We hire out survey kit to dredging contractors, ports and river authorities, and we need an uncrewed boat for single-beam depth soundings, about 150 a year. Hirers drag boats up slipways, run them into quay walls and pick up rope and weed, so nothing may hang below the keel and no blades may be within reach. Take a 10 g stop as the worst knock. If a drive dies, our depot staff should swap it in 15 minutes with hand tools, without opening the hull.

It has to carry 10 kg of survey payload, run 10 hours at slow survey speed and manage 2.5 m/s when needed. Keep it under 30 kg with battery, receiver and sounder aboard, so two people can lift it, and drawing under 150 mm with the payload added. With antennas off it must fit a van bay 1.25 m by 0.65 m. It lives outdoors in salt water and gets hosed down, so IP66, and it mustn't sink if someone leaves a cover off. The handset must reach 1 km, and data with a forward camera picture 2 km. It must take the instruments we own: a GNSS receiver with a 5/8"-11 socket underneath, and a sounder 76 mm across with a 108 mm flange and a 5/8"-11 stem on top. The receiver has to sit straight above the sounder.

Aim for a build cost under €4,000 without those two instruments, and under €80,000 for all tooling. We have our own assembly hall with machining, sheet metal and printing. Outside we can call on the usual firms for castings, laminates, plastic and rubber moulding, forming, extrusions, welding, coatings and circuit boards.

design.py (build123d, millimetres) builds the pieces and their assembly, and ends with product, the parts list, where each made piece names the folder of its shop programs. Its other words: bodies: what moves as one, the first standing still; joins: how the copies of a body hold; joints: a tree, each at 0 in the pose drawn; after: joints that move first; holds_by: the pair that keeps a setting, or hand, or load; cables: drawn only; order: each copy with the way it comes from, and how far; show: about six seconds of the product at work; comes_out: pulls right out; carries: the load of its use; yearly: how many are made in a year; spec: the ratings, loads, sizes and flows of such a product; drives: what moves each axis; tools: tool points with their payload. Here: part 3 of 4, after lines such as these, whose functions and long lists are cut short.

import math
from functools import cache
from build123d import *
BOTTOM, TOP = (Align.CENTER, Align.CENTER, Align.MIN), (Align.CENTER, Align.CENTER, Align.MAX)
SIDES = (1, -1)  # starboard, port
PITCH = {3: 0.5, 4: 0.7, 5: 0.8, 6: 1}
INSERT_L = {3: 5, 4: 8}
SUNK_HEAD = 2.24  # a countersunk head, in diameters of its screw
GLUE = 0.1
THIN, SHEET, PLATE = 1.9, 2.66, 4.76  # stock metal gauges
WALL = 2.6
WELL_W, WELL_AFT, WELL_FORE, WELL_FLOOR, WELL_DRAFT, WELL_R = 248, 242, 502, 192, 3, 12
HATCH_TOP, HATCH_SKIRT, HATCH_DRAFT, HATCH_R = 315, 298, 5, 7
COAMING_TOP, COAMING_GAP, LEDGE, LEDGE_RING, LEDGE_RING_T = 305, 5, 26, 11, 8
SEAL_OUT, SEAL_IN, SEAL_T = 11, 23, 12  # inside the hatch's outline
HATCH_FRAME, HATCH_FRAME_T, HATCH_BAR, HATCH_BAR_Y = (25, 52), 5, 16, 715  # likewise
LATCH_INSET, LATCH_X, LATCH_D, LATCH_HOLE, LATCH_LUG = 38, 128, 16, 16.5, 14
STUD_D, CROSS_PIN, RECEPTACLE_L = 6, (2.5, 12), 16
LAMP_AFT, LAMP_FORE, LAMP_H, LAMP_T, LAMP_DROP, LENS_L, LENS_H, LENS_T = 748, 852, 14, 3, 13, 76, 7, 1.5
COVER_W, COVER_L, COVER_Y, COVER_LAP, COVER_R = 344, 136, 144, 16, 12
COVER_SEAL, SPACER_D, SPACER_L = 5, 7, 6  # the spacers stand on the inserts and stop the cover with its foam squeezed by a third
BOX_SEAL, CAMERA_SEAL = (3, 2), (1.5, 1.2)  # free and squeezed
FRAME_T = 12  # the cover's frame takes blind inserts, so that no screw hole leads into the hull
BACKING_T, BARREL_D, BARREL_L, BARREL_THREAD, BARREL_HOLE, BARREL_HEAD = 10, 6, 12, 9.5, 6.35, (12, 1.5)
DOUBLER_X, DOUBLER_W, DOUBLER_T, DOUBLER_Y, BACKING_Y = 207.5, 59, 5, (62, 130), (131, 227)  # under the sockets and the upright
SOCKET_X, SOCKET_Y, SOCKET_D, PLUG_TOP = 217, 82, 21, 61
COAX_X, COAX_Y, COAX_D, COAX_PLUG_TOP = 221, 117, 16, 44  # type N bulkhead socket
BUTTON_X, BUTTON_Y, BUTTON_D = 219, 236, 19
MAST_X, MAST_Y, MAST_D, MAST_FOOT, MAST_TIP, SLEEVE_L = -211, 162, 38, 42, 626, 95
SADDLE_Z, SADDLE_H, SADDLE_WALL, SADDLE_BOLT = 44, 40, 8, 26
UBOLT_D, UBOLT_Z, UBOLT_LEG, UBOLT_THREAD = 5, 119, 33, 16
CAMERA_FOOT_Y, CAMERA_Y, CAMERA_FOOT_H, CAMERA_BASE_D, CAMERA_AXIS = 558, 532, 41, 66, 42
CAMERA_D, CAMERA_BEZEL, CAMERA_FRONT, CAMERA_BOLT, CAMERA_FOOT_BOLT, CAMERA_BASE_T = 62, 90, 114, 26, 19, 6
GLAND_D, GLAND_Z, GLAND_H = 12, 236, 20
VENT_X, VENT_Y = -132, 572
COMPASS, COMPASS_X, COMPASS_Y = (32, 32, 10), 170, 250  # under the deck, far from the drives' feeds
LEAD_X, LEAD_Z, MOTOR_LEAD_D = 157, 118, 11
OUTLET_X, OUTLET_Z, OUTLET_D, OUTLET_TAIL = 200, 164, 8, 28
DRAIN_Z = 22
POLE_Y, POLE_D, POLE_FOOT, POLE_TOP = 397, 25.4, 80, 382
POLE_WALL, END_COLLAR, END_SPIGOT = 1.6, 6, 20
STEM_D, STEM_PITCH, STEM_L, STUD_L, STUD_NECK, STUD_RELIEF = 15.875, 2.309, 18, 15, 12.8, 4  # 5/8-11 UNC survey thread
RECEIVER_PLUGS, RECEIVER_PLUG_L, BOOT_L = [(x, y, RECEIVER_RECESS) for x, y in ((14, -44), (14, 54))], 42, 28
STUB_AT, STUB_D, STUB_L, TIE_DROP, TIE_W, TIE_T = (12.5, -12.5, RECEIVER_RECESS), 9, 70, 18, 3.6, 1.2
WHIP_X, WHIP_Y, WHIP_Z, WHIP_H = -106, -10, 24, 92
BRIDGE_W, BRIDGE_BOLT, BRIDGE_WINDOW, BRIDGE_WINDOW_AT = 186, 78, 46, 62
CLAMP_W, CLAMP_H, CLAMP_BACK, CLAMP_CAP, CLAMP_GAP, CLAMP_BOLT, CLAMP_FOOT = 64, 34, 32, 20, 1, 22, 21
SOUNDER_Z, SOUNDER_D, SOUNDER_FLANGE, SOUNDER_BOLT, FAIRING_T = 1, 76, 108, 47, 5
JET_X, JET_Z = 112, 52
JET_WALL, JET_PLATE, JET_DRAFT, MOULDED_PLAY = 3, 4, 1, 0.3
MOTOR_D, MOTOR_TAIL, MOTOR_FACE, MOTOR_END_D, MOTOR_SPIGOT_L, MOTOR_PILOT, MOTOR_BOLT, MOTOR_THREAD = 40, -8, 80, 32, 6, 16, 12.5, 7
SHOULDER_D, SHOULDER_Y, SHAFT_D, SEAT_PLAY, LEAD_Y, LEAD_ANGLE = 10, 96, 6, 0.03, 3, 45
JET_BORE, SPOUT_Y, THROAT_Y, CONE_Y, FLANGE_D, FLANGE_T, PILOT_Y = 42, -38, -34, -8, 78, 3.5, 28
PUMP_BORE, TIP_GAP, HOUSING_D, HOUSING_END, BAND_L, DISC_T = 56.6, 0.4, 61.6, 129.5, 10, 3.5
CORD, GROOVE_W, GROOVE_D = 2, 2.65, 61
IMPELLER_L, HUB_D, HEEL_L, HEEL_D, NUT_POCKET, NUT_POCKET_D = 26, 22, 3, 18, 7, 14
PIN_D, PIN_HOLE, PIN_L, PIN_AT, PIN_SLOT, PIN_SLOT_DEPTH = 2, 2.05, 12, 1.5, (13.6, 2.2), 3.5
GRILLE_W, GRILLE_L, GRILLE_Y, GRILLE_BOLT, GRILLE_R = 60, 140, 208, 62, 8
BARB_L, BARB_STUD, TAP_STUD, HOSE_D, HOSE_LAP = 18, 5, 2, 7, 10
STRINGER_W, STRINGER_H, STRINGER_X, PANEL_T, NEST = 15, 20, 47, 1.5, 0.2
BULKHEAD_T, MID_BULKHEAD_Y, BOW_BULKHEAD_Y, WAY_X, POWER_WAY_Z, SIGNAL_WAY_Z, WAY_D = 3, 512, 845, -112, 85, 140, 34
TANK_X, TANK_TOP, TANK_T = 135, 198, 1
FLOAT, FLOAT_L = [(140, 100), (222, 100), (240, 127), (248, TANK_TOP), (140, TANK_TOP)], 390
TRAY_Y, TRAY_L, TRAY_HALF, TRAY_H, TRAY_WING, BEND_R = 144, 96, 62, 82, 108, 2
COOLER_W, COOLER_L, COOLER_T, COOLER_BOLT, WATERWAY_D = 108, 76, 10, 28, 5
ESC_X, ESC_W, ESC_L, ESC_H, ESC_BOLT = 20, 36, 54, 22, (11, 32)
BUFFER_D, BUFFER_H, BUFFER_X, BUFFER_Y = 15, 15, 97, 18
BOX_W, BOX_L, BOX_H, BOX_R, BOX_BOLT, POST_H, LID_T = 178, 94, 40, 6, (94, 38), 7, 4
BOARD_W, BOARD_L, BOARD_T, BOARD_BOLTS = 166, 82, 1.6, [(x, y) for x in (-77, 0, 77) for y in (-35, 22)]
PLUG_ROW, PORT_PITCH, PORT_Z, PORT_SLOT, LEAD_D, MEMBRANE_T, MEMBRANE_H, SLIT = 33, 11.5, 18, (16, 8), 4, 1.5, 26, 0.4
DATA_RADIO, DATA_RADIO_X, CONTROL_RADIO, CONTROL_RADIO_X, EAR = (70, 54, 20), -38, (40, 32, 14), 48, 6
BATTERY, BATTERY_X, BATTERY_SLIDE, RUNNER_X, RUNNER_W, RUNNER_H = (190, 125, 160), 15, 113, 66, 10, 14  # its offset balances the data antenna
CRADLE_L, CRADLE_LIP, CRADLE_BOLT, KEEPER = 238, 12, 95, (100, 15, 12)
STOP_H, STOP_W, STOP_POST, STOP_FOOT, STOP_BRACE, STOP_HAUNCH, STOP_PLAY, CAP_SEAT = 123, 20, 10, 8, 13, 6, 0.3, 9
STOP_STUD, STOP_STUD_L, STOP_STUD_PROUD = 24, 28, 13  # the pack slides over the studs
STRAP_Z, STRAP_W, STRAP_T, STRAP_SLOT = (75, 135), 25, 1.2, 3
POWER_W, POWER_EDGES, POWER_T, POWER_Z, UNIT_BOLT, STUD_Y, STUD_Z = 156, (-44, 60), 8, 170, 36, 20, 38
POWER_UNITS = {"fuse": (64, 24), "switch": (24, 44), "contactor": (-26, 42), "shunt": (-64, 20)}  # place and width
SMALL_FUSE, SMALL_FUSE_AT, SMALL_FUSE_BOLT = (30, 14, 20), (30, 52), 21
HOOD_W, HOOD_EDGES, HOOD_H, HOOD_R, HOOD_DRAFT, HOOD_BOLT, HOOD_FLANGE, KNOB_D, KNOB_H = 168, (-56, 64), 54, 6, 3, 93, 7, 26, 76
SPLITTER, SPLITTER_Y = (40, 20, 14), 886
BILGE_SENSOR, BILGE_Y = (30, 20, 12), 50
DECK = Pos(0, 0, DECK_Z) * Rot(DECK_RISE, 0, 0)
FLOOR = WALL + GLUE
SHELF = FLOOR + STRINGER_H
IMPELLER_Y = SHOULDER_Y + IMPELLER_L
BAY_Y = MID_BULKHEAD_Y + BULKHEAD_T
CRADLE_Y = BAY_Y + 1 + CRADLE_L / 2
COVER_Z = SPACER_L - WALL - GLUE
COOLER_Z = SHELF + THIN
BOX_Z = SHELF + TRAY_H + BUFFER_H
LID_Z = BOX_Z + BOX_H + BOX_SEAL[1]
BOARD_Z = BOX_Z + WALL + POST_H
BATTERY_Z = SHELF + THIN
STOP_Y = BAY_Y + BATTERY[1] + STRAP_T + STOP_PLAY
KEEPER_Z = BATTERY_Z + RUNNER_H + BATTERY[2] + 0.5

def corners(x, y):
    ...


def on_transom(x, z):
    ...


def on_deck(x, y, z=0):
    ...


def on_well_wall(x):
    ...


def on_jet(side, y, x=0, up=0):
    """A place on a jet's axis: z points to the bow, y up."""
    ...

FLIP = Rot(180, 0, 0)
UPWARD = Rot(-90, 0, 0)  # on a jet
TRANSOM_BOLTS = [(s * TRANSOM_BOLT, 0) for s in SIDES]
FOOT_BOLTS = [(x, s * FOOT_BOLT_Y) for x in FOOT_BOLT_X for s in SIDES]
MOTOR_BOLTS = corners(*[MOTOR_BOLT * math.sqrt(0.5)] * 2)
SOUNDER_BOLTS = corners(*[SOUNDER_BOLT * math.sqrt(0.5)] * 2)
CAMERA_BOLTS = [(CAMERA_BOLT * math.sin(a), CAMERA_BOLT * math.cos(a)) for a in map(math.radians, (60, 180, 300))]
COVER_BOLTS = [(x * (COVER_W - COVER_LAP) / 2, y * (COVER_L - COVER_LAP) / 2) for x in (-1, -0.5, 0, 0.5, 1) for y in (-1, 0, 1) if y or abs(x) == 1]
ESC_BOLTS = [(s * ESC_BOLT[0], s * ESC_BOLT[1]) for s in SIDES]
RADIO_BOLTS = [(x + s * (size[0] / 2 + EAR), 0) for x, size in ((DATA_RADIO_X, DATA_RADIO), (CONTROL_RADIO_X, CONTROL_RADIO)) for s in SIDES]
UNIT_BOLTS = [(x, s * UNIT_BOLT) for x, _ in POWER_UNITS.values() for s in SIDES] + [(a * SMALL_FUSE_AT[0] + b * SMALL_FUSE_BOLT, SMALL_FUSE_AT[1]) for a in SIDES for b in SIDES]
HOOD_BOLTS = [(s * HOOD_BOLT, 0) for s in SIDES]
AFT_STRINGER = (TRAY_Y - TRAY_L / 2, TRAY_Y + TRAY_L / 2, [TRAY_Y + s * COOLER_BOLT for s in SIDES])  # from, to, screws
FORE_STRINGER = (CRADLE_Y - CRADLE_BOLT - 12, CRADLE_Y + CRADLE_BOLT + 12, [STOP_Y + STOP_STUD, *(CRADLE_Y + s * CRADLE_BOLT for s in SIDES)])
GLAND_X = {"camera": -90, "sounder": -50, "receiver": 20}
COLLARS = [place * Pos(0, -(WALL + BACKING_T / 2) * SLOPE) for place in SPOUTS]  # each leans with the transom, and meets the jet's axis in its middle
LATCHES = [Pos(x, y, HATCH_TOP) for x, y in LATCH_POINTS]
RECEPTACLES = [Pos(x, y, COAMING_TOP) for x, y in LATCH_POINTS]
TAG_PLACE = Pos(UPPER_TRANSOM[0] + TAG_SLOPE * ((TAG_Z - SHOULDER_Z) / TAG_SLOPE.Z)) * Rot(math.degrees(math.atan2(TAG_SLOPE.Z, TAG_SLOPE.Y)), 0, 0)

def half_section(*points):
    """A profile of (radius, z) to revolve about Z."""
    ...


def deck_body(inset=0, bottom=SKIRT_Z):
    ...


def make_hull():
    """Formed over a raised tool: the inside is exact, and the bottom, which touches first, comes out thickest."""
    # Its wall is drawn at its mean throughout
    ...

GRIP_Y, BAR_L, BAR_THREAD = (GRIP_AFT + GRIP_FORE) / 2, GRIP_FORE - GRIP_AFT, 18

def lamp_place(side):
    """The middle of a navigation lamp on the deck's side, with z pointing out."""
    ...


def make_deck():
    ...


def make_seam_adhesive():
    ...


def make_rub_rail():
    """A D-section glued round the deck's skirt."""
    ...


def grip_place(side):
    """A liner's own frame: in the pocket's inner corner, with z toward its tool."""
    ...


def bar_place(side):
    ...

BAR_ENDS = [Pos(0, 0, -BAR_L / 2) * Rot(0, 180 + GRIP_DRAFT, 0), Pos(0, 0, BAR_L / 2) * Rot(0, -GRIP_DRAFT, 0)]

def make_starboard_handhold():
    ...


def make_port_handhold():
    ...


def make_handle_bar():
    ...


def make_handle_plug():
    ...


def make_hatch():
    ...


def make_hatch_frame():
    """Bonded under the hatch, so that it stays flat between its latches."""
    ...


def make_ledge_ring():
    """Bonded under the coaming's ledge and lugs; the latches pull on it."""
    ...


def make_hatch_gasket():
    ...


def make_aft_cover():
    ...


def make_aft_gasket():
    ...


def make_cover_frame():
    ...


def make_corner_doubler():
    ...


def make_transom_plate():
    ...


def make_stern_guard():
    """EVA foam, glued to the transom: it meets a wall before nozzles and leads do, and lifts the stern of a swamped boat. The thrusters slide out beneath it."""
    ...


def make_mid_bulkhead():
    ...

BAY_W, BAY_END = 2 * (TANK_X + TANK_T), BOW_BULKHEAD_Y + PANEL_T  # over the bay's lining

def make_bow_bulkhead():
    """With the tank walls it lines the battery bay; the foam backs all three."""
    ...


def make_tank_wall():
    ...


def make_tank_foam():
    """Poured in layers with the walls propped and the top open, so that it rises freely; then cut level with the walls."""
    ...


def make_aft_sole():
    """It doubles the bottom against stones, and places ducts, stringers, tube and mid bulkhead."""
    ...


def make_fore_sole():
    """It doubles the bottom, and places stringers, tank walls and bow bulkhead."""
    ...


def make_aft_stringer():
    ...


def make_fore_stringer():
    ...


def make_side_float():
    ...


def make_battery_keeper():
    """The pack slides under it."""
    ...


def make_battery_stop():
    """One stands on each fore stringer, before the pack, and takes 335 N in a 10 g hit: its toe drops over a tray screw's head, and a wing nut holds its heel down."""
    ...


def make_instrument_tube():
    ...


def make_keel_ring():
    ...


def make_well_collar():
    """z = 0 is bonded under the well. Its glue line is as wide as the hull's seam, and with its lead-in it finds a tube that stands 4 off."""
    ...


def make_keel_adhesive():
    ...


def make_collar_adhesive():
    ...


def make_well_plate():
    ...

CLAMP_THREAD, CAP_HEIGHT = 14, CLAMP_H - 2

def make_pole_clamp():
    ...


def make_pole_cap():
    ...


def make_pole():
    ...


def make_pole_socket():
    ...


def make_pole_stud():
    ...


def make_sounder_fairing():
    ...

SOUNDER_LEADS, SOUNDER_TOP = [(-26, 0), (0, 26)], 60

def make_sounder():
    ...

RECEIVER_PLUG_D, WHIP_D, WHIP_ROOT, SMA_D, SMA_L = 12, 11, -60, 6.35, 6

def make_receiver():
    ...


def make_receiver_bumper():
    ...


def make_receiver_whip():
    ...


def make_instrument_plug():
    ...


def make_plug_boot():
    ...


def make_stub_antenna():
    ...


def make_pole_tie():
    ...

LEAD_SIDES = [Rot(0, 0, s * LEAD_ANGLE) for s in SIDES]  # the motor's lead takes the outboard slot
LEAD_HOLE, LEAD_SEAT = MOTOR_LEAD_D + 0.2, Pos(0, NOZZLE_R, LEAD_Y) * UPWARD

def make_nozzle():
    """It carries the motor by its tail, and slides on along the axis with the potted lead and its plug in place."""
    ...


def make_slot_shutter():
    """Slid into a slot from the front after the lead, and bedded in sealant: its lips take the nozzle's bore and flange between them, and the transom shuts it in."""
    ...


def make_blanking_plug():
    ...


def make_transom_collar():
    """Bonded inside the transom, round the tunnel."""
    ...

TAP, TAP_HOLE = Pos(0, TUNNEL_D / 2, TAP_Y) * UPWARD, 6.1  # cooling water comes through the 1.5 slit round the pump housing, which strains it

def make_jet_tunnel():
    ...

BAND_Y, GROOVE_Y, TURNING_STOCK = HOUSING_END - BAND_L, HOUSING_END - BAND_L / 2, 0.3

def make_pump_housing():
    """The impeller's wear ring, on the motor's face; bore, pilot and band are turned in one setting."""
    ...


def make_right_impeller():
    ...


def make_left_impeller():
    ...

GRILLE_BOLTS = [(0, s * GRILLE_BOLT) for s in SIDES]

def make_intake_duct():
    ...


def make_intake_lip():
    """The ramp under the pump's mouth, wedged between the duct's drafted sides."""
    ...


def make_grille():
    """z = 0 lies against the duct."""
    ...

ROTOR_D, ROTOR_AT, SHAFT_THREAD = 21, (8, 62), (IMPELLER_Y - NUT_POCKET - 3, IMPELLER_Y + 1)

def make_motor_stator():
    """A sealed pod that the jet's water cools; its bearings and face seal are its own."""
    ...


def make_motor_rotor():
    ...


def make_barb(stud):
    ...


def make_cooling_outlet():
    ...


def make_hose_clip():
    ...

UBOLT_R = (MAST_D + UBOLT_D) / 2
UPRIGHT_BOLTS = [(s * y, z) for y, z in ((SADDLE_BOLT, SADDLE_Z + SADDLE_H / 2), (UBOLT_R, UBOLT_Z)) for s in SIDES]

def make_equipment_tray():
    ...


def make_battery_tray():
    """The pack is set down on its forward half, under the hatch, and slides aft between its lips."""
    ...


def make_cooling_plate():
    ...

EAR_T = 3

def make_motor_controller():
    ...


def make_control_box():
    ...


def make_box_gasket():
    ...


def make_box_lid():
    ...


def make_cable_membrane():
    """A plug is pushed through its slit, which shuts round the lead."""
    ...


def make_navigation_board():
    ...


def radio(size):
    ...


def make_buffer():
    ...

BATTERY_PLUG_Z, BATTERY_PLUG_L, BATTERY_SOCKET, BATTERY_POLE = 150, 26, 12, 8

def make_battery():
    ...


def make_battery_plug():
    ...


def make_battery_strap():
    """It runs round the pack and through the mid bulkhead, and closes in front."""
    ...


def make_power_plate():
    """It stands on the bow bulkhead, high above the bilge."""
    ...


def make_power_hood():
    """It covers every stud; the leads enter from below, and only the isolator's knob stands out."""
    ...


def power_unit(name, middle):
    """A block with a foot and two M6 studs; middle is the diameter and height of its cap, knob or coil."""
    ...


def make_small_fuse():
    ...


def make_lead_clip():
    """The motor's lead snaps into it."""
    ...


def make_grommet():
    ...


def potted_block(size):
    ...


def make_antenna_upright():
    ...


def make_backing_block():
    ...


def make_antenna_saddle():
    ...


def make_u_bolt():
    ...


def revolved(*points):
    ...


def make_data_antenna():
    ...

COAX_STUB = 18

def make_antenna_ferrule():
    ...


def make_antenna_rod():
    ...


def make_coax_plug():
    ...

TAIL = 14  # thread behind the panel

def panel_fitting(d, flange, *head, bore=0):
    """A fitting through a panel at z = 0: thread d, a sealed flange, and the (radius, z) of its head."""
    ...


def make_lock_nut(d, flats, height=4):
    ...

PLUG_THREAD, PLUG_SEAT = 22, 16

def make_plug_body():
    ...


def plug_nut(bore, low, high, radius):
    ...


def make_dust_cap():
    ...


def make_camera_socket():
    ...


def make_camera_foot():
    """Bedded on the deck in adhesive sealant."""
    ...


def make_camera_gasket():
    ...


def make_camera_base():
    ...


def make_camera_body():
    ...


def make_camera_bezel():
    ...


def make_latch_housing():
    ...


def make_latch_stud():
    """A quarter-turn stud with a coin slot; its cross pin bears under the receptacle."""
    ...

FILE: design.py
def make_latch_receptacle():
    with BuildPart() as receptacle:
        add(revolved((STUD_D / 2 + 0.6, -RECEPTACLE_L), (LATCH_D / 2, -RECEPTACLE_L), (LATCH_D / 2, 0), (11, 0), (11, 1.5), (STUD_D / 2 + 1.6, 1.5), (STUD_D / 2 + 0.6, 0.5)))
        Box(CROSS_PIN[0] + 1.2, CROSS_PIN[1] + 1.2, 3 * RECEPTACLE_L, mode=Mode.SUBTRACT)
    return receptacle.part


@cache
def make_starboard_lamp():
    long = (LAMP_FORE - LAMP_AFT) * 0.6
    with BuildPart() as lens:
        with BuildSketch(lamp_place(1)):
            SlotOverall(LENS_L, LENS_H)
        extrude(amount=20, both=True)
        add(deck_body(-LAMP_T - LENS_T), mode=Mode.INTERSECT)
    with BuildPart() as lamp:
        with BuildSketch(lamp_place(1)):
            Polygon((-long, LAMP_H / 2), (-long + 14, -LAMP_H / 2), (long - 14, -LAMP_H / 2), (long, LAMP_H / 2), align=None)
        extrude(amount=20, both=True)
        add(deck_body(-LAMP_T), mode=Mode.INTERSECT)
        add(lens.part)
        add(deck_body(-GLUE), mode=Mode.SUBTRACT)
    return lamp.part


def make_port_lamp():
    with BuildPart() as lamp:
        add(mirror(make_starboard_lamp(), Plane.YZ, mode=Mode.PRIVATE))
    return lamp.part


# ================================================================ standard parts
CAP_HEAD = {3: (5.5, 2.5), 4: (7, 3), 5: (8.5, 4), 6: (10, 5)}  # head and key
BUTTON_HEAD = {3: (5.7, 2), 4: (7.6, 2.5), 5: (9.5, 3)}


def screw(d, length, key, top, *head):
    with BuildPart() as part:
        revolve(half_section((0, -length), (d / 2 - 0.6 * PITCH[d], -length), (d / 2, 0.6 * PITCH[d] - length), *head, (0, top)), Axis.Z)
        with BuildSketch(Plane.XY.offset(top)):
            RegularPolygon(key / 2, 6, major_radius=False)
        extrude(amount=-0.4 * d, mode=Mode.SUBTRACT)
    return part.part


@cache
def cap_screw(d, length):
    head, key = CAP_HEAD[d]
    return screw(d, length, key, d, (d / 2, 0), (head / 2, 0), (head / 2, 0.9 * d), (head / 2 - 0.1 * d, d))


@cache
def button_screw(d, length):
    head, key = BUTTON_HEAD[d]
    return screw(d, length, key, 0.55 * d, (d / 2, 0), (head / 2, 0), (head / 2, 0.1 * d), (0.38 * head, 0.36 * d), (0.22 * head, 0.55 * d))


@cache
def flat_screw(d, length):
    return screw(d, length, BUTTON_HEAD[d][1], 0, (d / 2, -0.62 * d), (SUNK_HEAD * d / 2, 0))


@cache
def insert(d):
    return revolved((d / 2, 0), (d / 2 + 0.5, 0), (d / 2 + 0.5, -INSERT_L[d]), (d / 2, -INSERT_L[d]))


@cache
def sleeve_nut():
    """Its head bears on z = 0; the thread is closed under the key's socket."""
    (head, height), r = BARREL_HEAD, BARREL_D / 2
    with BuildPart() as nut:
        revolve(half_section((0, BARREL_THREAD - BARREL_L), (2, BARREL_THREAD - BARREL_L), (2, -BARREL_L), (r - 0.3, -BARREL_L), (r, 0.3 - BARREL_L), (r, 0), (head / 2, 0),
                             (head / 2, height / 2), (head / 2 - height / 2, height), (0, height)), Axis.Z)
        with BuildSketch(Plane.XY.offset(height)):
            RegularPolygon(CAP_HEAD[4][1] / 2, 6, major_radius=False)
        extrude(amount=-3, mode=Mode.SUBTRACT)
    return nut.part


def wing_nut():
    """DIN 315, M5."""
    with BuildPart() as nut:
        Cone(5, 4, 6.5, align=BOTTOM)
        with BuildSketch(Plane.XZ) as wings:
            Polygon((3.5, 1), (12.5, 9), (12.5, 13), (8.5, 13), (3.5, 6.5), align=None)
            fillet(wings.vertices().sort_by(Axis.X)[2:], 1.5)
            mirror(about=Plane.YZ)
        extrude(amount=1, both=True)
        Hole(2.5)
    return nut.part


def threaded_rod(d, length):
    return revolved((0, -length), (d / 2 - 0.6, -length), (d / 2, 0.6 - length), (d / 2, 0), (0, 0))


@cache
def nylon_nut(d):
    flats, low, high = {4: (7, 3.2, 5), 5: (8, 4.7, 6.2)}[d]
    with BuildPart() as nut:
        add(make_lock_nut(d, flats, low))
        revolve(half_section((d / 2, low), (0.47 * flats, low), (0.4 * flats, high), (d / 2, high)), Axis.Z)
    return nut.part


WASHER, WASHER_Z = (6.4, 12, 1.6), WALL + GLUE  # M6: bore, outside, thickness; it is bedded in sealant
WIDE_WASHER = (4.3, 12, 1)  # M4: it keeps the nozzle's flange under 15 MPa at 1 N m


def washer(bore, outside, thickness):
    return revolved((bore / 2, 0), (outside / 2, 0), (outside / 2, thickness), (bore / 2, thickness))


def o_ring(bore):
    with BuildPart() as part:
        Torus((bore + CORD) / 2, CORD / 2)
    return part.part


def dowel(d, length):
    return revolved((0, 0), (0.4 * d, 0), (d / 2, 0.1 * d), (d / 2, length - 0.1 * d), (0.4 * d, length), (0, length))


# ================================================================ places
HERE = Location()
MAST = on_deck(MAST_X, MAST_Y)
COVER = on_deck(0, COVER_Y)
CAMERA_SEAT = on_deck(0, CAMERA_Y, CAMERA_FOOT_H)
CAMERA = CAMERA_SEAT * Pos(0, 0, CAMERA_SEAL[1])
BRIDGE = Pos(0, POLE_Y, WELL_FLOOR)
RECEIVER = Pos(0, POLE_Y, POLE_TOP)
SOUNDER = Pos(0, POLE_Y, SOUNDER_Z)
CLAMP = BRIDGE * Pos(0, 0, SHEET)
CAP = CLAMP * Pos(0, 0, 1) * Rot(0, 0, 180)
BOX = Pos(0, TRAY_Y, BOX_Z)
LID = Pos(0, TRAY_Y, LID_Z)
COOLER = Pos(0, TRAY_Y, COOLER_Z)
ATHWART = Rot(90, 0, 0)  # an upright face: z points astern, y up
POWER = Pos(0, BOW_BULKHEAD_Y - GLUE - POWER_T, POWER_Z) * ATHWART
SMALL_FUSES = [POWER * Pos(s * SMALL_FUSE_AT[0], SMALL_FUSE_AT[1]) for s in SIDES]
CRADLE = Pos(BATTERY_X, CRADLE_Y, SHELF)
PACK = Pos(BATTERY_X, BAY_Y + BATTERY[1] / 2, BATTERY_Z)
STOPS = [Pos(BATTERY_X + s * STRINGER_X, STOP_Y, BATTERY_Z) for s in SIDES]
BEHIND = Pos(0, 0, -WALL) * FLIP  # a nut behind a shell
BONDED = Pos(0, 0, -WALL - GLUE)  # the face of a piece that is bonded behind a shell
DOUBLED, BACKED = BONDED * Pos(0, 0, -DOUBLER_T), BONDED * Pos(0, 0, -BACKING_T)
SOCKETS = [on_deck(s * SOCKET_X, SOCKET_Y) for s in SIDES]
COAX = [on_deck(s * COAX_X, COAX_Y) for s in SIDES]
LEAD_CLIPS = [on_transom(s * LEAD_X, LEAD_Z) for s in SIDES]
OUTLETS = [on_transom(s * OUTLET_X, OUTLET_Z) for s in SIDES]
GLANDS = [on_well_wall(GLAND_X[name]) for name in ("sounder", "receiver")]
CAMERA_SOCKET = on_well_wall(GLAND_X["camera"])
VENT, DRAIN, BUTTON = on_deck(VENT_X, VENT_Y), on_transom(0, DRAIN_Z), on_deck(BUTTON_X, BUTTON_Y)
COMPASS_PLACE, SPLITTER_PLACE = on_deck(COMPASS_X, COMPASS_Y) * BONDED * FLIP, Pos(0, SPLITTER_Y, TANK_TOP)
MOTORS = [on_jet(s, 0) * Rot(0, 0, (s - 1) * LEAD_ANGLE) for s in SIDES]  # each turned so that its lead points outboard
TAPS = [on_jet(s, 0) * TAP for s in SIDES]
COOLER_BARBS = [COOLER * Pos(s * ESC_X, e * COOLER_L / 2, COOLER_T / 2) * Rot(-90 * e, 0, 0) for s in SIDES for e in SIDES]
HOSE_ENDS = [[TAPS[k] * Pos(0, 0, BARB_L), *(place * Pos(0, 0, BARB_L) for place in COOLER_BARBS[2 * k:2 * k + 2][::-1]), OUTLETS[k] * Pos(0, 0, -OUTLET_TAIL) * FLIP]
             for k in range(2)]  # the tips of the barbs, as the water passes them
CAP_X, CAP_Y, CAP_SIDE, CAP_LEAN = -165, 63, (256, 78, 252), 76
DUST_CAPS = [Pos(CAP_SIDE) * Rot(0, CAP_LEAN, 0), on_deck(CAP_X, CAP_Y)]

if __name__ == "__main__":
    duct, nozzle, grille, housing, stator, rotor = make_intake_duct(), make_nozzle(), make_grille(), make_pump_housing(), make_motor_stator(), make_motor_rotor()
    nut_12, nut_16, bar, bumper = make_lock_nut(GLAND_D, 17), make_lock_nut(COAX_D, 20), make_handle_bar(), make_receiver_bumper()
    tank_wall, side_float, shutter = make_tank_wall(), make_side_float(), make_slot_shutter()
    assembly = Compound(children=[
        HERE * make_hull(),  # Hull-1
        HERE * make_deck(),  # Deck-1
        HERE * make_seam_adhesive(),  # Seam adhesive-1
        HERE * make_rub_rail(),  # Rub rail-1
        grip_place(1) * make_starboard_handhold(),  # Starboard handhold-1
        grip_place(-1) * make_port_handhold(),  # Port handhold-1
        *[bar_place(s) * bar for s in SIDES],  # Handle bar
        *[bar_place(s) * end * Pos(0, 0, BAR_L / 2) * make_handle_plug() for s in SIDES for end in (FLIP, HERE)],  # Handle plug
        *[bar_place(s) * end * Pos(0, 0, WASHER_Z) * washer(*WASHER) for s in SIDES for end in BAR_ENDS],  # Handle washer
        *[bar_place(s) * end * Pos(0, 0, WASHER_Z + WASHER[2]) * cap_screw(6, 20) for s in SIDES for end in BAR_ENDS],  # Handle screw
        TAG_PLACE * Pos(0, 0, GLUE) * make_transom_plate(),  # Transom plate-1
        HERE * make_stern_guard(),  # Stern guard-1
        HERE * make_starboard_lamp(),  # Starboard lamp-1
        HERE * make_port_lamp(),  # Port lamp-1
        HERE * make_hatch(),  # Hatch-1
        Pos(0, 0, HATCH_TOP - WALL - HATCH_FRAME_T) * make_hatch_frame(),  # Hatch frame-1
        Pos(0, 0, COAMING_TOP - LEDGE_RING_T) * BONDED * make_ledge_ring(),  # Ledge ring-1
        Pos(0, 0, (COAMING_TOP + HATCH_TOP - WALL - SEAL_T) / 2) * make_hatch_gasket(),  # Hatch gasket-1
        *[place * make_latch_housing() for place in LATCHES],  # Latch housing
        *[place * make_latch_stud() for place in LATCHES],  # Latch stud
        *[place * make_latch_receptacle() for place in RECEPTACLES],  # Latch receptacle
        *[place * BONDED * Pos(0, 0, -LEDGE_RING_T) * FLIP * nut_16 for place in RECEPTACLES],  # Latch receptacle nut
        COVER * BONDED * Pos(0, 0, -FRAME_T) * make_cover_frame(),  # Cover frame-1

        *[COVER * BONDED * Pos(p) * insert(4) for p in COVER_BOLTS],  # Cover insert
        *[COVER * BONDED * Pos(p) * washer(4.3, SPACER_D, SPACER_L) for p in COVER_BOLTS],  # Cover spacer
        COVER * make_aft_gasket(),  # Aft gasket-1
        COVER * Pos(0, 0, COVER_Z) * make_aft_cover(),  # Aft cover-1
        *[COVER * Pos(x, y, COVER_Z + THIN) * button_screw(4, 16) for x, y in COVER_BOLTS],  # Cover screw
        Pos(0, 0, FLOOR) * make_aft_sole(),  # Aft sole-1
        Pos(0, 0, FLOOR) * make_fore_sole(),  # Fore sole-1
        Pos(0, BAY_Y) * ATHWART * make_mid_bulkhead(),  # Mid bulkhead-1
        *[Pos(WAY_X, BAY_Y, z) * ATHWART * make_grommet() for z in (POWER_WAY_Z, SIGNAL_WAY_Z)],  # Bulkhead grommet
        Pos(BATTERY_X, BAY_Y, KEEPER_Z) * make_battery_keeper(),  # Battery keeper-1
        Pos(0, BAY_END) * ATHWART * make_bow_bulkhead(),  # Bow bulkhead-1
        *[Plane.YZ.offset(x).location * tank_wall for x in (TANK_X, -BAY_W / 2)],  # Tank wall
        HERE * make_tank_foam(),  # Tank foam-1
        *[Pos(s * STRINGER_X, AFT_STRINGER[0], FLOOR) * make_aft_stringer() for s in SIDES],  # Aft stringer
        *[Pos(BATTERY_X + s * STRINGER_X, FORE_STRINGER[0], FLOOR) * make_fore_stringer() for s in SIDES],  # Fore stringer
        *[place * ATHWART * side_float for place in (Pos(0, MID_BULKHEAD_Y), Pos(0, MID_BULKHEAD_Y - FLOAT_L) * Rot(0, 0, 180))],  # Side float
        Pos(0, POLE_Y, FLOOR + PANEL_T) * make_keel_ring(),  # Keel ring-1
        Pos(0, POLE_Y, FLOOR) * make_instrument_tube(),  # Instrument tube-1
        Pos(0, POLE_Y, FLOOR + PANEL_T) * make_keel_adhesive(),  # Keel adhesive-1
        BRIDGE * BONDED * FLIP * make_well_collar(),  # Well collar-1
        BRIDGE * BONDED * Pos(0, 0, -GLUE) * FLIP * make_collar_adhesive(),  # Collar adhesive-1
        *[BRIDGE * BACKED * Pos(p) * FLIP * sleeve_nut() for p in corners(BRIDGE_BOLT, BRIDGE_BOLT)],  # Well sleeve nut
        BRIDGE * make_well_plate(),  # Well plate-1
        *[CLAMP * Pos(p) * button_screw(4, 12) for p in corners(BRIDGE_BOLT, BRIDGE_BOLT)],  # Well plate screw
        CLAMP * make_pole_clamp(),  # Pole clamp-1
        *[BRIDGE * Pos(s * CLAMP_FOOT, -CLAMP_FOOT) * FLIP * cap_screw(6, 12) for s in SIDES],  # Clamp foot screw, thread lock
        CAP * make_pole_cap(),  # Pole cap-1
        *[CAP * Pos(s * CLAMP_BOLT, -CLAMP_CAP, CAP_HEIGHT / 2) * Rot(90, 0, 0) * cap_screw(6, 30) for s in SIDES],  # Pole cap screw
        Pos(0, POLE_Y, POLE_FOOT + END_COLLAR) * make_pole(),  # Pole-1
        Pos(0, POLE_Y, POLE_FOOT) * make_pole_socket(),  # Pole socket-1
        RECEIVER * FLIP * make_pole_stud(),  # Pole stud-1
        SOUNDER * make_sounder(),  # Echo sounder-1
        SOUNDER * make_sounder_fairing(),  # Sounder fairing-1
        *[SOUNDER * Pos(p) * FLIP * flat_screw(5, 12) for p in SOUNDER_BOLTS],  # Fairing screw
        *[SOUNDER * Pos(x, y, SOUNDER_TOP) * make_instrument_plug() for x, y in SOUNDER_LEADS],  # Sounder plug
        RECEIVER * make_receiver(),  # GNSS receiver-1
        *[RECEIVER * Rot(0, 0, 120 * k) * bumper for k in range(3)],  # Receiver bumper
        RECEIVER * Pos(WHIP_X, WHIP_Y, WHIP_Z) * make_receiver_whip(),  # Receiver whip-1
        *[RECEIVER * Pos(p) * FLIP * make_instrument_plug() for p in RECEIVER_PLUGS],  # Receiver plug
        *[RECEIVER * Pos(p) * FLIP * Pos(0, 0, RECEIVER_PLUG_L) * make_plug_boot() for p in RECEIVER_PLUGS],  # Receiver plug boot
        RECEIVER * Pos(STUB_AT) * FLIP * make_stub_antenna(),  # Stub antenna-1
        RECEIVER * Pos(0, 0, -TIE_DROP) * make_pole_tie(),  # Pole tie-1
        *[on_jet(s, 0) * duct for s in SIDES],  # Intake duct
        *[on_jet(s, 0) * make_intake_lip() for s in SIDES],  # Intake lip
        *[Pos(s * JET_X, GRILLE_Y, FLOOR) * FLIP * grille for s in SIDES],  # Grille
        *[Pos(s * JET_X + x, GRILLE_Y + y, FLOOR) * FLIP * insert(3) for s in SIDES for x, y in GRILLE_BOLTS],  # Grille insert
        *[Pos(s * JET_X + x, GRILLE_Y + y, FLOOR - SHEET) * FLIP * flat_screw(3, 8) for s in SIDES for x, y in GRILLE_BOLTS],  # Grille screw, nylon patch
        *[on_jet(s, 0) * make_jet_tunnel() for s in SIDES],  # Jet tunnel
        *[place * make_barb(TAP_STUD) for place in TAPS],  # Tap barb
        *[place * BACKED * make_transom_collar() for place in COLLARS],  # Transom collar
        *[place * BACKED * Pos(p) * FLIP * sleeve_nut() for place in COLLARS for p in TRANSOM_BOLTS],  # Transom sleeve nut
        *[on_jet(s, 0) * nozzle for s in SIDES],  # Nozzle
        *[on_jet(s, 0) * side * shutter for s in SIDES for side in LEAD_SIDES],  # Slot shutter
        *[on_jet(s, 0) * side * LEAD_SEAT * make_blanking_plug() for s, side in zip(SIDES, LEAD_SIDES[::-1])],  # Blanking plug
        *[place * Pos(x, y, FLANGE_T) * washer(*WIDE_WASHER) for place in COLLARS for x, y in TRANSOM_BOLTS],  # Transom washer
        *[place * Pos(x, y, FLANGE_T + WIDE_WASHER[2]) * button_screw(4, 12) for place in COLLARS for x, y in TRANSOM_BOLTS],  # Transom screw, nylon patch
        *[place * stator for place in MOTORS],  # Motor stator
        *[on_jet(s, 0) * rotor for s in SIDES],  # Motor rotor
        *[on_jet(s, MOTOR_TAIL - JET_WALL, *p) * FLIP * button_screw(3, 8) for s in SIDES for p in MOTOR_BOLTS],  # Motor screw, nylon patch
        *[on_jet(s, 0) * housing for s in SIDES],  # Pump housing
        *[on_jet(s, MOTOR_FACE + DISC_T, *p) * button_screw(3, 8) for s in SIDES for p in MOTOR_BOLTS],  # Housing screw, nylon patch
        *[on_jet(s, GROOVE_Y) * o_ring(GROOVE_D) for s in SIDES],  # Pump O-ring
        *[on_jet(s, SHOULDER_Y + PIN_AT, 0, -PIN_L / 2) * UPWARD * dowel(PIN_D, PIN_L) for s in SIDES],  # Drive pin
        on_jet(1, IMPELLER_Y) * Rot(0, 180, 0) * make_right_impeller(),  # Right impeller-1
        on_jet(-1, IMPELLER_Y) * Rot(0, 180, 0) * make_left_impeller(),  # Left impeller-1
        *[on_jet(s, IMPELLER_Y - NUT_POCKET) * nylon_nut(5) for s in SIDES],  # Impeller nut
        *[place * make_lead_clip() for place in LEAD_CLIPS],  # Lead clip
        Pos(0, TRAY_Y, SHELF) * make_equipment_tray(),  # Equipment tray-1
        COOLER * make_cooling_plate(),  # Cooling plate-1
        *[place * make_barb(BARB_STUD) for place in COOLER_BARBS],  # Plate barb
        *[end * Pos(0, 0, -0.7 * HOSE_LAP) * make_hose_clip() for side in HOSE_ENDS for end in side],  # Hose clip
        *[COOLER * Pos(x, y, COOLER_T) * cap_screw(5, 25) for x, y in corners(STRINGER_X, COOLER_BOLT)],  # Tray screw
        *[COOLER * Pos(s * ESC_X, 0, COOLER_T) * make_motor_controller() for s in SIDES],  # Motor controller
        *[COOLER * Pos(s * ESC_X + x, y, COOLER_T + EAR_T) * cap_screw(3, 8) for s in SIDES for x, y in ESC_BOLTS],  # Controller screw, thread lock
        *[BOX * Pos(x, y, -BUFFER_H) * make_buffer() for x, y in corners(BUFFER_X, BUFFER_Y)],  # Buffer
        *[BOX * Pos(x, y, -BUFFER_H - THIN) * FLIP * nylon_nut(4) for x, y in corners(BUFFER_X, BUFFER_Y)],  # Buffer nut
        BOX * make_control_box(),  # Control box-1
        *[BOX * Pos(x, y, LID_T) * button_screw(4, 8) for x, y in corners(BUFFER_X, BUFFER_Y)],  # Box screw
        BOX * Pos(0, BOX_L / 2, PORT_Z) * Rot(-90, 0, 0) * make_cable_membrane(),  # Cable membrane-1
        *[Pos(x, TRAY_Y + y, BOARD_Z) * insert(3) for x, y in BOARD_BOLTS],  # Board insert
        Pos(0, TRAY_Y, BOARD_Z) * make_navigation_board(),  # Navigation board-1
        *[Pos(x, TRAY_Y + y, BOARD_Z + BOARD_T) * cap_screw(3, 8) for x, y in BOARD_BOLTS],  # Board screw
        *[BOX * Pos(x, y, BOX_H) * insert(4) for x, y in corners(*BOX_BOLT)],  # Lid insert
        BOX * Pos(0, 0, BOX_H) * make_box_gasket(),  # Box gasket-1
        LID * make_box_lid(),  # Box lid-1
        *[LID * Pos(x, y, LID_T) * button_screw(4, 12) for x, y in corners(*BOX_BOLT)],  # Lid screw
        *[LID * Pos(x, y, LID_T) * insert(3) for x, y in RADIO_BOLTS],  # Radio insert
        LID * Pos(DATA_RADIO_X, 0, LID_T) * radio(DATA_RADIO),  # Data radio-1
        LID * Pos(CONTROL_RADIO_X, 0, LID_T) * radio(CONTROL_RADIO),  # Control radio-1
        *[LID * Pos(x, y, LID_T + EAR_T) * cap_screw(3, 8) for x, y in RADIO_BOLTS],  # Radio screw
        Pos(0, BILGE_Y, FLOOR + PANEL_T) * potted_block(BILGE_SENSOR),  # Bilge sensor-1
        COMPASS_PLACE * potted_block(COMPASS),  # Compass-1
        SPLITTER_PLACE * potted_block(SPLITTER),  # Lamp splitter-1
        CRADLE * make_battery_tray(),  # Battery tray-1
        *[CRADLE * Pos(x, y, THIN) * cap_screw(5, 12) for x, y in corners(STRINGER_X, CRADLE_BOLT)],  # Battery tray screw
        *[place * Pos(0, STOP_STUD, STOP_STUD_PROUD) * threaded_rod(5, STOP_STUD_L) for place in STOPS],  # Stop stud, bonded
        *[place * Plane.YZ.offset(-STOP_W / 2).location * make_battery_stop() for place in STOPS],  # Battery stop
        *[place * Pos(0, STOP_STUD, STOP_FOOT) * wing_nut() for place in STOPS],  # Stop wing nut
        PACK * make_battery(),  # Battery-1
        PACK * Pos(0, BATTERY[1] / 2, BATTERY_PLUG_Z) * make_battery_plug(),  # Battery plug-1
        *[Pos(BATTERY_X, BAY_Y + (BATTERY[1] - BULKHEAD_T) / 2, z) * make_battery_strap() for z in STRAP_Z],  # Battery strap
        POWER * Pos(0, 0, -POWER_T) * make_power_plate(),  # Power plate-1
        *[POWER * Pos(p) * insert(4) for p in UNIT_BOLTS + HOOD_BOLTS],  # Power insert
        POWER * Pos(POWER_UNITS["fuse"][0], 0) * power_unit("fuse", (20, 36)),  # Main fuse-1
        POWER * Pos(POWER_UNITS["switch"][0], 0) * power_unit("switch", (KNOB_D, KNOB_H)),  # Main switch-1
        POWER * Pos(POWER_UNITS["contactor"][0], 0) * power_unit("contactor", (28, 50)),  # Contactor-1
        POWER * Pos(POWER_UNITS["shunt"][0], 0) * power_unit("shunt", (12, 36)),  # Current shunt-1
        SMALL_FUSES[0] * make_small_fuse(),  # Control fuse-1
        SMALL_FUSES[1] * make_small_fuse(),  # Precharge fuse-1
        *[POWER * Pos(x, y, LID_T) * button_screw(4, 10) for x, y in UNIT_BOLTS],  # Power unit screw, thread lock
        POWER * make_power_hood(),  # Power hood-1
        *[POWER * Pos(x, y, PANEL_T) * button_screw(4, 8) for x, y in HOOD_BOLTS],  # Hood screw
        MAST * make_antenna_upright(),  # Antenna upright-1
        MAST * BACKED * make_backing_block(),  # Backing block-1
        *[MAST * BACKED * Pos(p) * FLIP * sleeve_nut() for p in FOOT_BOLTS],  # Upright sleeve nut
        *[MAST * Pos(x, y, PLATE) * button_screw(4, 12) for x, y in FOOT_BOLTS],  # Upright screw
        MAST * Pos(0, 0, MAST_FOOT) * make_data_antenna(),  # Data antenna-1
        MAST * Pos(0, 0, SADDLE_Z) * make_antenna_saddle(),  # Antenna saddle-1
        *[MAST * Pos(MAST_D / 2 + PLATE, y, z) * Rot(0, 90, 0) * button_screw(5, 16) for y, z in UPRIGHT_BOLTS[:2]],  # Saddle screw
        MAST * Pos(0, 0, UBOLT_Z) * make_u_bolt(),  # U-bolt-1
        *[MAST * Pos(MAST_D / 2 + PLATE, y, z) * Rot(0, 90, 0) * nylon_nut(5) for y, z in UPRIGHT_BOLTS[2:]],  # U-bolt nut
        *[place * make_corner_doubler() for place in (DECK * DOUBLED, DECK * BONDED * Rot(0, 180, 0))],  # Corner doubler
        *[place * panel_fitting(COAX_D, 25, (COAX_D / 2, 3), (COAX_D / 2, COAX_STUB)) for place in COAX],  # Antenna socket
        *[place * DOUBLED * FLIP * nut_16 for place in COAX],  # Antenna socket nut
        COAX[0] * make_antenna_ferrule(),  # Control antenna ferrule-1
        COAX[0] * make_antenna_rod(),  # Control antenna-1
        COAX[1] * make_coax_plug(),  # Antenna plug-1
        *[place * panel_fitting(SOCKET_D, 30, (PLUG_THREAD / 2, 3), (PLUG_THREAD / 2, PLUG_SEAT)) for place in SOCKETS],  # Drive socket
        *[place * DOUBLED * FLIP * make_lock_nut(SOCKET_D, 25) for place in SOCKETS],  # Drive socket nut
        *[place * make_plug_body() for place in SOCKETS],  # Drive plug
        *[place * plug_nut(24, 7, 22, 14.5) for place in SOCKETS],  # Plug coupling ring
        *[place * plug_nut(18, 44, PLUG_TOP, 13) for place in SOCKETS],  # Plug gland nut
        *[place * make_dust_cap() for place in DUST_CAPS],  # Dust cap
        *[place * make_cooling_outlet() for place in OUTLETS],  # Cooling outlet
        *[place * BEHIND * make_lock_nut(OUTLET_D, 12) for place in OUTLETS],  # Cooling outlet nut
        DRAIN * panel_fitting(GLAND_D, 20, (6, 3), (6, 8)),  # Drain plug-1
        DRAIN * BEHIND * nut_12,  # Drain plug nut-1
        BUTTON * panel_fitting(BUTTON_D, 28, (12, 3), (12, 8), (9, 11), (5, 12)),  # Power button-1
        BUTTON * BEHIND * make_lock_nut(BUTTON_D, 22),  # Power button nut-1
        *[place * panel_fitting(GLAND_D, 18, (6, 3), (6, 6), (8, 6), (8, GLAND_H - 4), (5, GLAND_H), bore=LEAD_D) for place in GLANDS],  # Well gland
        *[place * BEHIND * nut_12 for place in GLANDS],  # Well gland nut
        CAMERA_SOCKET * make_camera_socket(),  # Camera socket-1
        CAMERA_SOCKET * BEHIND * nut_12,  # Camera socket nut-1
        CAMERA_SOCKET * Pos(0, 0, 8) * make_instrument_plug(),  # Camera plug-1
        VENT * panel_fitting(GLAND_D, 18, (6, 3), (6, 8), (8, 8), (8, 17), (6, 19)),  # Pressure vent-1
        VENT * BEHIND * nut_12,  # Pressure vent nut-1
        on_deck(0, CAMERA_FOOT_Y) * make_camera_foot(),  # Camera foot-1
        *[on_deck(s * CAMERA_FOOT_BOLT, CAMERA_FOOT_Y) * FLIP * insert(4) for s in SIDES],  # Foot insert
        *[on_deck(s * CAMERA_FOOT_BOLT, CAMERA_FOOT_Y) * BEHIND * button_screw(4, 12) for s in SIDES],  # Foot screw
        *[CAMERA_SEAT * Pos(p) * insert(3) for p in CAMERA_BOLTS],  # Camera insert
        CAMERA_SEAT * make_camera_gasket(),  # Camera gasket-1
        CAMERA * make_camera_base(),  # Camera base-1
        *[CAMERA * Pos(x, y, CAMERA_BASE_T) * cap_screw(3, 12) for x, y in CAMERA_BOLTS],  # Camera screw
        CAMERA * make_camera_body(),  # Camera-1
        CAMERA * Pos(0, 0, CAMERA_AXIS) * Rot(-90, 0, 0) * make_camera_bezel(),  # Camera bezel-1
    ])


# ================================================================ product
def at(place, *point):
    return list((place * Pos(*point)).position) if point else list(place.position)


def way(place, *direction):
    return list(Vector(at(place, *direction)) - place.position)


def copies(name, count, first=1):
    return [f"{name}-{first + k}" for k in range(count)]


def thread(male, d, pitch, start, end):
    start, end = ([0, 0, p] if isinstance(p, (int, float)) else list(p) for p in (start, end))
    return {"male": male, "d": d, "pitch": pitch, "from": start, "to": end}


def made(name, material, finish):
    return {name: {"folder": name.lower().replace(" ", "_").replace("-", "_"), "material": material, "finish": finish}}


def bought(name, what, material, finish, grams, *threads, **more):
    return {name: {"bought": what, "material": material, "finish": finish, "grams": grams, **({"threads": list(threads)} if threads else {}), **more}}


def stainless(what, *names):
    return {name: {"bought": what, "material": "stainless steel 316", "finish": "stainless steel"} for name in names}


def fitting(name, what, material, finish, grams, d, pitch, *threads):
    """A fitting through a shell and its lock nut."""
    return bought(name, what, material, finish, grams, thread(True, d, pitch, 0, -TAIL), *threads) | bought(f"{name} nut", what, material, finish, 3, thread(False, d, pitch, 0, 4))


YELLOW, GREY, BLACK, WHITE, BLUE = "#f0be14 plastic", "#8a8d90 plastic", "black plastic", "white plastic", "#3558a8 plastic"
ALLOY, BENDING_ALLOY, STEEL, POM, EPDM = "aluminium 6061-T6", "aluminium 5052-H32", "stainless steel 316", "acetal (POM)", "rubber EPDM"
MOTOR = "waterproof brushless inrunner pod motor 40 x 88, sensorless, own face seal and potted lead, 33 V 600 W, 8000 rpm, 0.7 N m"
ADHESIVE = "two-part methacrylate resin adhesive, gap-filling, from the cartridge"
SLEEVE_NUT = "sleeve nut M4 x 12, closed, flat head 12, hexagon socket 3, stainless"
LATCH = "flush quarter-turn stud latch, sealed, with spring and detent, coin slot"
RECEPTACLE = "receptacle M16 for a quarter-turn stud, with lock nut"
CAMERA_UNIT = "bullet camera 12 V 3 W, IP67, on a friction swivel"
RECEIVER_UNIT = "RTK GNSS receiver 12 V 4 W, IP67, 5/8-11 mount"
INSTRUMENT_PLUG = "keyed circular cable plug M9, 5 pins, IP68"
DRIVE_PLUG = "circular cable plug SP21, 3 pins, 30 A, IP68"
CONTROL_ANTENNA = "fibreglass antenna 2.4 GHz, type N plug"
SURVEY_THREAD = (STEM_D, STEM_PITCH)
N_THREAD = (COAX_D, 1.058)  # type N, 5/8-24 UNEF
SMA_THREAD = (SMA_D, 0.706)  # SMA, 1/4-36 UNS

PIECES = {
    **made("Hull", "ASA", YELLOW), **made("Deck", "ASA", YELLOW), **made("Hatch", "ASA", "#eeeae0 plastic"),
    **made("Starboard handhold", "ASA", WHITE), **made("Port handhold", "ASA", WHITE), **made("Handle bar", "ABS", BLACK), **made("Handle plug", "ABS", BLACK),
    **made("Transom plate", BENDING_ALLOY, "#23262e paint"), **made("Stern guard", "foam", "black rubber"), **made("Hatch gasket", "foam", "black rubber"), **made("Hatch frame", "ABS", GREY), **made("Ledge ring", "ABS", GREY),
    **made("Cover frame", "ABS", GREY), **made("Aft gasket", "foam", "black rubber"), **made("Aft cover", BENDING_ALLOY, "#d5d8de paint"),
    **made("Mid bulkhead", "ABS", GREY), **made("Bow bulkhead", "ABS", GREY), **made("Aft stringer", "ABS", GREY), **made("Fore stringer", "ABS", GREY),
    **made("Side float", "foam", WHITE), **made("Tank wall", "ABS", GREY), **made("Aft sole", "ABS", GREY), **made("Fore sole", "ABS", GREY),
    **made("Keel ring", "ABS", GREY), **made("Instrument tube", "ABS", GREY), **made("Well collar", "ABS", GREY),
    **made("Well plate", BENDING_ALLOY, "black anodised aluminium"), **made("Pole clamp", ALLOY, "black anodised aluminium"), **made("Pole cap", ALLOY, "black anodised aluminium"),
    **made("Pole", ALLOY, "anodised aluminium"), **made("Pole socket", ALLOY, "anodised aluminium"), **made("Pole stud", ALLOY, "anodised aluminium"), **made("Sounder fairing", "ABS", BLACK),
    **made("Intake duct", "ASA", BLACK), **made("Intake lip", "ABS", BLACK), **made("Nozzle", "ASA", BLACK), **made("Slot shutter", "PA12", BLACK),
    **made("Transom collar", "ABS", GREY), **made("Grille", STEEL, "stainless steel"),
    **made("Jet tunnel", "ABS", BLACK), **made("Pump housing", "ASA", BLACK), **made("Right impeller", STEEL, "stainless steel"), **made("Left impeller", STEEL, "stainless steel"),
    **made("Equipment tray", BENDING_ALLOY, "anodised aluminium"), **made("Cooling plate", ALLOY, "anodised aluminium"),
    **made("Control box", "PA12", GREY), **made("Box lid", "PA12", GREY), **made("Box gasket", "foam", "black rubber"), **made("Cable membrane", EPDM, "black rubber"),
    **made("Navigation board", "FR4", "green"), **made("Battery tray", BENDING_ALLOY, "anodised aluminium"), **made("Battery keeper", "ABS", GREY), **made("Battery stop", ALLOY, "anodised aluminium"),
    **made("Power plate", "ABS V0", GREY), **made("Power hood", "ABS V0", BLACK),
    **made("Antenna upright", BENDING_ALLOY, "#dcdde0 paint"), **made("Backing block", "ABS", GREY), **made("Corner doubler", "ABS", GREY), **made("Antenna saddle", POM, BLACK),
    **made("Camera foot", "PA12", "#33302c plastic"), **made("Camera gasket", EPDM, "black rubber"),
    **bought("Seam adhesive", ADHESIVE, "resin", GREY, 60), **bought("Keel adhesive", ADHESIVE, "resin", GREY, 2), **bought("Collar adhesive", ADHESIVE, "resin", GREY, 11),
    **bought("Tank foam", "two-part polyurethane resin for closed-cell buoyancy foam, 32 kg/m3, poured from the can", "foam", "#e6d9a8 plastic", 352),
    **bought("Rub rail", "hollow D-section rub rail 26 x 10, sold by the metre", EPDM, "black rubber", 450),
    **bought("Starboard lamp", "potted polyurethane LED navigation lamp, green, 12 V 1 W, IP68, lead with a keyed plug", "TPU", "#1e3a14 plastic", 9),
    **bought("Port lamp", "potted polyurethane LED navigation lamp, red, 12 V 1 W, IP68, lead with a keyed plug", "TPU", "#6a1418 plastic", 9),
    **bought("Latch housing", LATCH, STEEL, "stainless steel", 6), **bought("Latch stud", LATCH, STEEL, "stainless steel", 9),
    **bought("Latch receptacle", RECEPTACLE, STEEL, "stainless steel", 21, thread(True, LATCH_D, 1, 0, -RECEPTACLE_L)),
    **bought("Latch receptacle nut", RECEPTACLE, STEEL, "stainless steel", 4, thread(False, LATCH_D, 1, 0, 4)),
    **bought("Echo sounder", "single-beam echo sounder 200 kHz, 0.5 to 100 m, 12 V 3 W, potted", "PVC", BLACK, 800,
             thread(True, *SURVEY_THREAD, POLE_FOOT - SOUNDER_Z, POLE_FOOT - SOUNDER_Z + STEM_L), *[thread(False, 5, PITCH[5], (x, y, FAIRING_T), (x, y, FAIRING_T + 8)) for x, y in SOUNDER_BOLTS],
             *[thread(False, 9, 0.5, (x, y, SOUNDER_TOP), (x, y, SOUNDER_TOP - 8)) for x, y in SOUNDER_LEADS]),
    **bought("GNSS receiver", RECEIVER_UNIT, "ASA", WHITE, 850, thread(False, *SURVEY_THREAD, 0, STUD_L + 2),
             thread(True, WHIP_D, 0.907, (WHIP_ROOT - 22, WHIP_Y, WHIP_Z), (WHIP_ROOT - 32, WHIP_Y, WHIP_Z)), *[thread(False, 9, 0.5, (x, y, z), (x, y, z + 8)) for x, y, z in RECEIVER_PLUGS],
             thread(False, *SMA_THREAD, STUB_AT, Vector(STUB_AT) + (0, 0, SMA_L + 1))),
    **bought("Receiver bumper", RECEIVER_UNIT, "TPU", "#1f4f8a plastic", 2),
    **bought("Receiver whip", "UHF whip antenna, right-angle TNC plug", "TPU", BLACK, 20, thread(False, WHIP_D, 0.907, (WHIP_ROOT - 22 - WHIP_X, 0, 0), (WHIP_ROOT - 33 - WHIP_X, 0, 0))),
    **bought("Receiver plug", INSTRUMENT_PLUG, "brass, nickel plated", "nickel", 18, thread(True, 9, 0.5, 0, -7)),
    **bought("Receiver plug boot", INSTRUMENT_PLUG, "TPU", BLACK, 1.5),
    **bought("Stub antenna", "stub antenna for mobile data, SMA", "TPU", BLACK, 7, thread(True, *SMA_THREAD, 0, -SMA_L)),
    **bought("Pole tie", "cable tie 3.6 x 140, nylon, 180 N", "PA6", BLACK, 0.6, flexible=True),
    **bought("Sounder plug", INSTRUMENT_PLUG, "brass, nickel plated", "nickel", 18, thread(True, 9, 0.5, 0, -7)),
    **bought("Camera plug", INSTRUMENT_PLUG, "brass, nickel plated", "nickel", 18, thread(True, 9, 0.5, 0, -7)),
    **bought("Tap barb", "hose barb fitting, 6 mm solvent-weld spigot, hose 4 mm, straight", "ABS", BLACK, 0.5),
    **bought("Plate barb", "hose barb fitting M6, hose 4 mm, straight, with thread sealant", POM, WHITE, 0.7, thread(True, 6, 1, 0, -BARB_STUD)),
    **bought("Blanking plug", "solvent-weld blanking plug 11", "ABS", BLACK, 0.5),
    **bought("Cover spacer", "round spacer 7 x 4.3 x 6", "PA6", BLACK, 0.2),
    **bought("Hose clip", "single-ear hose clip 7 mm", STEEL, "stainless steel", 0.7),
    **bought("Bulkhead grommet", "open grommet for a 34 hole in a 3 wall", EPDM, "black rubber", 3), **bought("Lead clip", "open bond-on cable clip for 11 mm, base 20 x 20", "ASA", BLACK, 1.5),
    **bought("Motor stator", MOTOR, ALLOY, "black anodised aluminium", 370,
             *[thread(False, 3, 0.5, (x, y, z), (x, y, z + depth)) for x, y in MOTOR_BOLTS for z, depth in ((MOTOR_FACE, -MOTOR_THREAD), (MOTOR_TAIL, MOTOR_THREAD))]),
    **bought("Motor rotor", MOTOR, STEEL, "stainless steel", 160, thread(True, 5, PITCH[5], *SHAFT_THREAD)),
    **bought("Motor controller", "potted brushless speed controller 42 V 60 A, reversible, sensorless, with thermal cut-back and thermistor output", ALLOY, "black anodised aluminium", 95),
    **bought("Buffer", "rubber buffer mount 15 x 15 M4, stud 10 mm and tapped hole", "rubber", "black rubber", 7, thread(True, 4, 0.7, 0, -10), thread(False, 4, 0.7, BUFFER_H, BUFFER_H - 5)),
    **bought("Data radio", "data and video radio link 5.8 GHz, 2 km, serial port and composite video input with H.264 encoder, 12 V 4 W, SMA socket for an outside antenna", ALLOY, "anodised aluminium", 110),
    **bought("Control radio", "handset radio receiver 2.4 GHz, 1 km, 5 V, serial output with a lost-link flag, switch output that holds its last state, SMA socket for an outside antenna", "ABS", BLACK, 22),
    **bought("Bilge sensor", "potted bilge water sensor, two contacts", "ABS", BLACK, 12),

    **bought("Compass", "potted three-axis compass module, I2C, 3.3 V", "ABS", BLACK, 14),
    **bought("Lamp splitter", "sealed two-way splitter, 2 poles, keyed sockets, 12 V 2 A", "ABS", BLACK, 10),
    **bought("Battery", "lithium-ion battery pack 33.3 V 40 Ah, IP67, with carrying handle, protection board (BMS) and thermistor", "ABS", "#2b4a7c plastic", 6800),
    **bought("Battery plug", "keyed battery plug, 2 poles, 90 A, with a catch", "PA6", "yellow plastic", 25),
    **bought("Battery strap", "hook-and-loop webbing strap 25 mm", "fabric", "black fabric", 15, flexible=True),
    **bought("Main fuse", "fuse 60 A 58 V in its holder", "PA6-GF30", BLACK, 60),
    **bought("Control fuse", "blade fuse 5 A 58 V in its holder", "PA6-GF30", BLACK, 15),
    **bought("Precharge fuse", "blade fuse 2 A 58 V in its holder", "PA6-GF30", BLACK, 15),
    **bought("Main switch", "battery isolator switch 48 V 100 A", "PA6-GF30", "red plastic", 120),
    **bought("Contactor", "DC contactor 48 V 80 A, coil 12 V 3 W", "PA6-GF30", BLACK, 190),
    **bought("Current shunt", "current shunt 100 A 50 mV on its block", "bakelite", BLACK, 70),
    **bought("Data antenna", "fibreglass omnidirectional antenna 5.8 GHz 12 dBi, with pigtail", "glass fibre", "#c9cdd4 plastic", 380),
    **bought("U-bolt", "U-bolt pipe clip M5 for a 38 mm mast", STEEL, "stainless steel", 20,
             *[thread(True, UBOLT_D, PITCH[UBOLT_D], (UBOLT_LEG, s * UBOLT_R, 0), (UBOLT_LEG - UBOLT_THREAD, s * UBOLT_R, 0)) for s in SIDES]),
    **fitting("Antenna socket", "type N bulkhead socket, 50 ohm, long thread, with O-ring", "brass, nickel plated", "nickel", 32, COAX_D, 1.058, thread(True, *N_THREAD, 5, COAX_STUB)),
    **bought("Control antenna ferrule", CONTROL_ANTENNA, "brass, nickel plated", "nickel", 70, thread(False, *N_THREAD, 6, COAX_STUB)),
    **bought("Control antenna", CONTROL_ANTENNA, "glass fibre", "#3a414b plastic", 80),
    **bought("Antenna plug", "type N cable plug, 50 ohm", "brass, nickel plated", "nickel", 30, thread(False, *N_THREAD, 6, COAX_STUB)),
    **fitting("Drive socket", "circular panel socket SP21, 3 pins, 30 A, IP68, long thread, with gasket", "PA6", BLACK, 16, SOCKET_D, 1, thread(True, PLUG_THREAD, 1.5, 4, PLUG_SEAT)),
    **bought("Drive plug", DRIVE_PLUG, "PA6", BLACK, 22, thread(False, PLUG_THREAD, 1.5, 5, PLUG_SEAT)),
    **bought("Plug coupling ring", DRIVE_PLUG, "PA6", BLUE, 4), **bought("Plug gland nut", DRIVE_PLUG, "PA6", BLUE, 4),
    **bought("Dust cap", "dust cap for SP21 socket, on a tether", "PA6", BLUE, 3),
    **fitting("Camera socket", "keyed circular panel socket M9, 5 pins, M12 body, IP68", "brass, nickel plated", "nickel", 12, GLAND_D, 1.5, thread(False, 9, 0.5, 8, 0)),
    **fitting("Cooling outlet", "through-hull water outlet M8, hose 4 mm, with O-ring", ALLOY, "black anodised aluminium", 4, OUTLET_D, 1),
    **fitting("Drain plug", "drain plug M12 in its flange, with O-ring", "PA6", BLACK, 5, GLAND_D, 1.5),
    **fitting("Power button", "panel push button switch 19 mm, latching, 48 V 5 A, IP67", STEEL, "stainless steel", 28, BUTTON_D, 1),
    **fitting("Well gland", "marine cable gland M12, long thread, cable 3 to 6 mm, IP68", "PA6", BLACK, 4, GLAND_D, 1.5),
    **fitting("Pressure vent", "pressure vent M12 with membrane, IP68", "PA6", BLACK, 3, GLAND_D, 1.5),
    **bought("Camera base", CAMERA_UNIT, "ASA", WHITE, 60), **bought("Camera", CAMERA_UNIT, "ASA", WHITE, 190), **bought("Camera bezel", CAMERA_UNIT, "PC", BLACK, 40),
    "Pump O-ring": {"bought": f"ORING {GROOVE_D}x{CORD}", "material": "rubber NBR"},
    **{f"{name} insert": {"bought": "INSERT M3x5"} for name in ("Grille", "Board", "Radio", "Camera")},
    **{f"{name} insert": {"bought": "INSERT M4x8"} for name in ("Cover", "Power", "Lid", "Foot")},
    **{name: entry for host in ("Transom", "Well", "Upright")
       for name, entry in bought(f"{host} sleeve nut", SLEEVE_NUT, STEEL, "stainless steel", 3.1, thread(False, 4, PITCH[4], -BARREL_L, BARREL_THREAD - BARREL_L)).items()},
    **bought("Transom washer", "wide washer M4, 4.3 x 12 x 1 (ISO 7093)", STEEL, "stainless steel", 0.8),
    **stainless(f"ROD M5x{STOP_STUD_L}", "Stop stud, bonded"), **stainless("DIN315 M5", "Stop wing nut"),
    **stainless("ISO4762 M3x8", "Controller screw, thread lock", "Board screw", "Radio screw"), **stainless("ISO4762 M3x12", "Camera screw"), **stainless("ISO4762 M5x25", "Tray screw"),
    **stainless("ISO4762 M6x12", "Clamp foot screw, thread lock"), **stainless("ISO4762 M6x20", "Handle screw"), **stainless("ISO7089 M6", "Handle washer"), **stainless("ISO4762 M6x30", "Pole cap screw"),
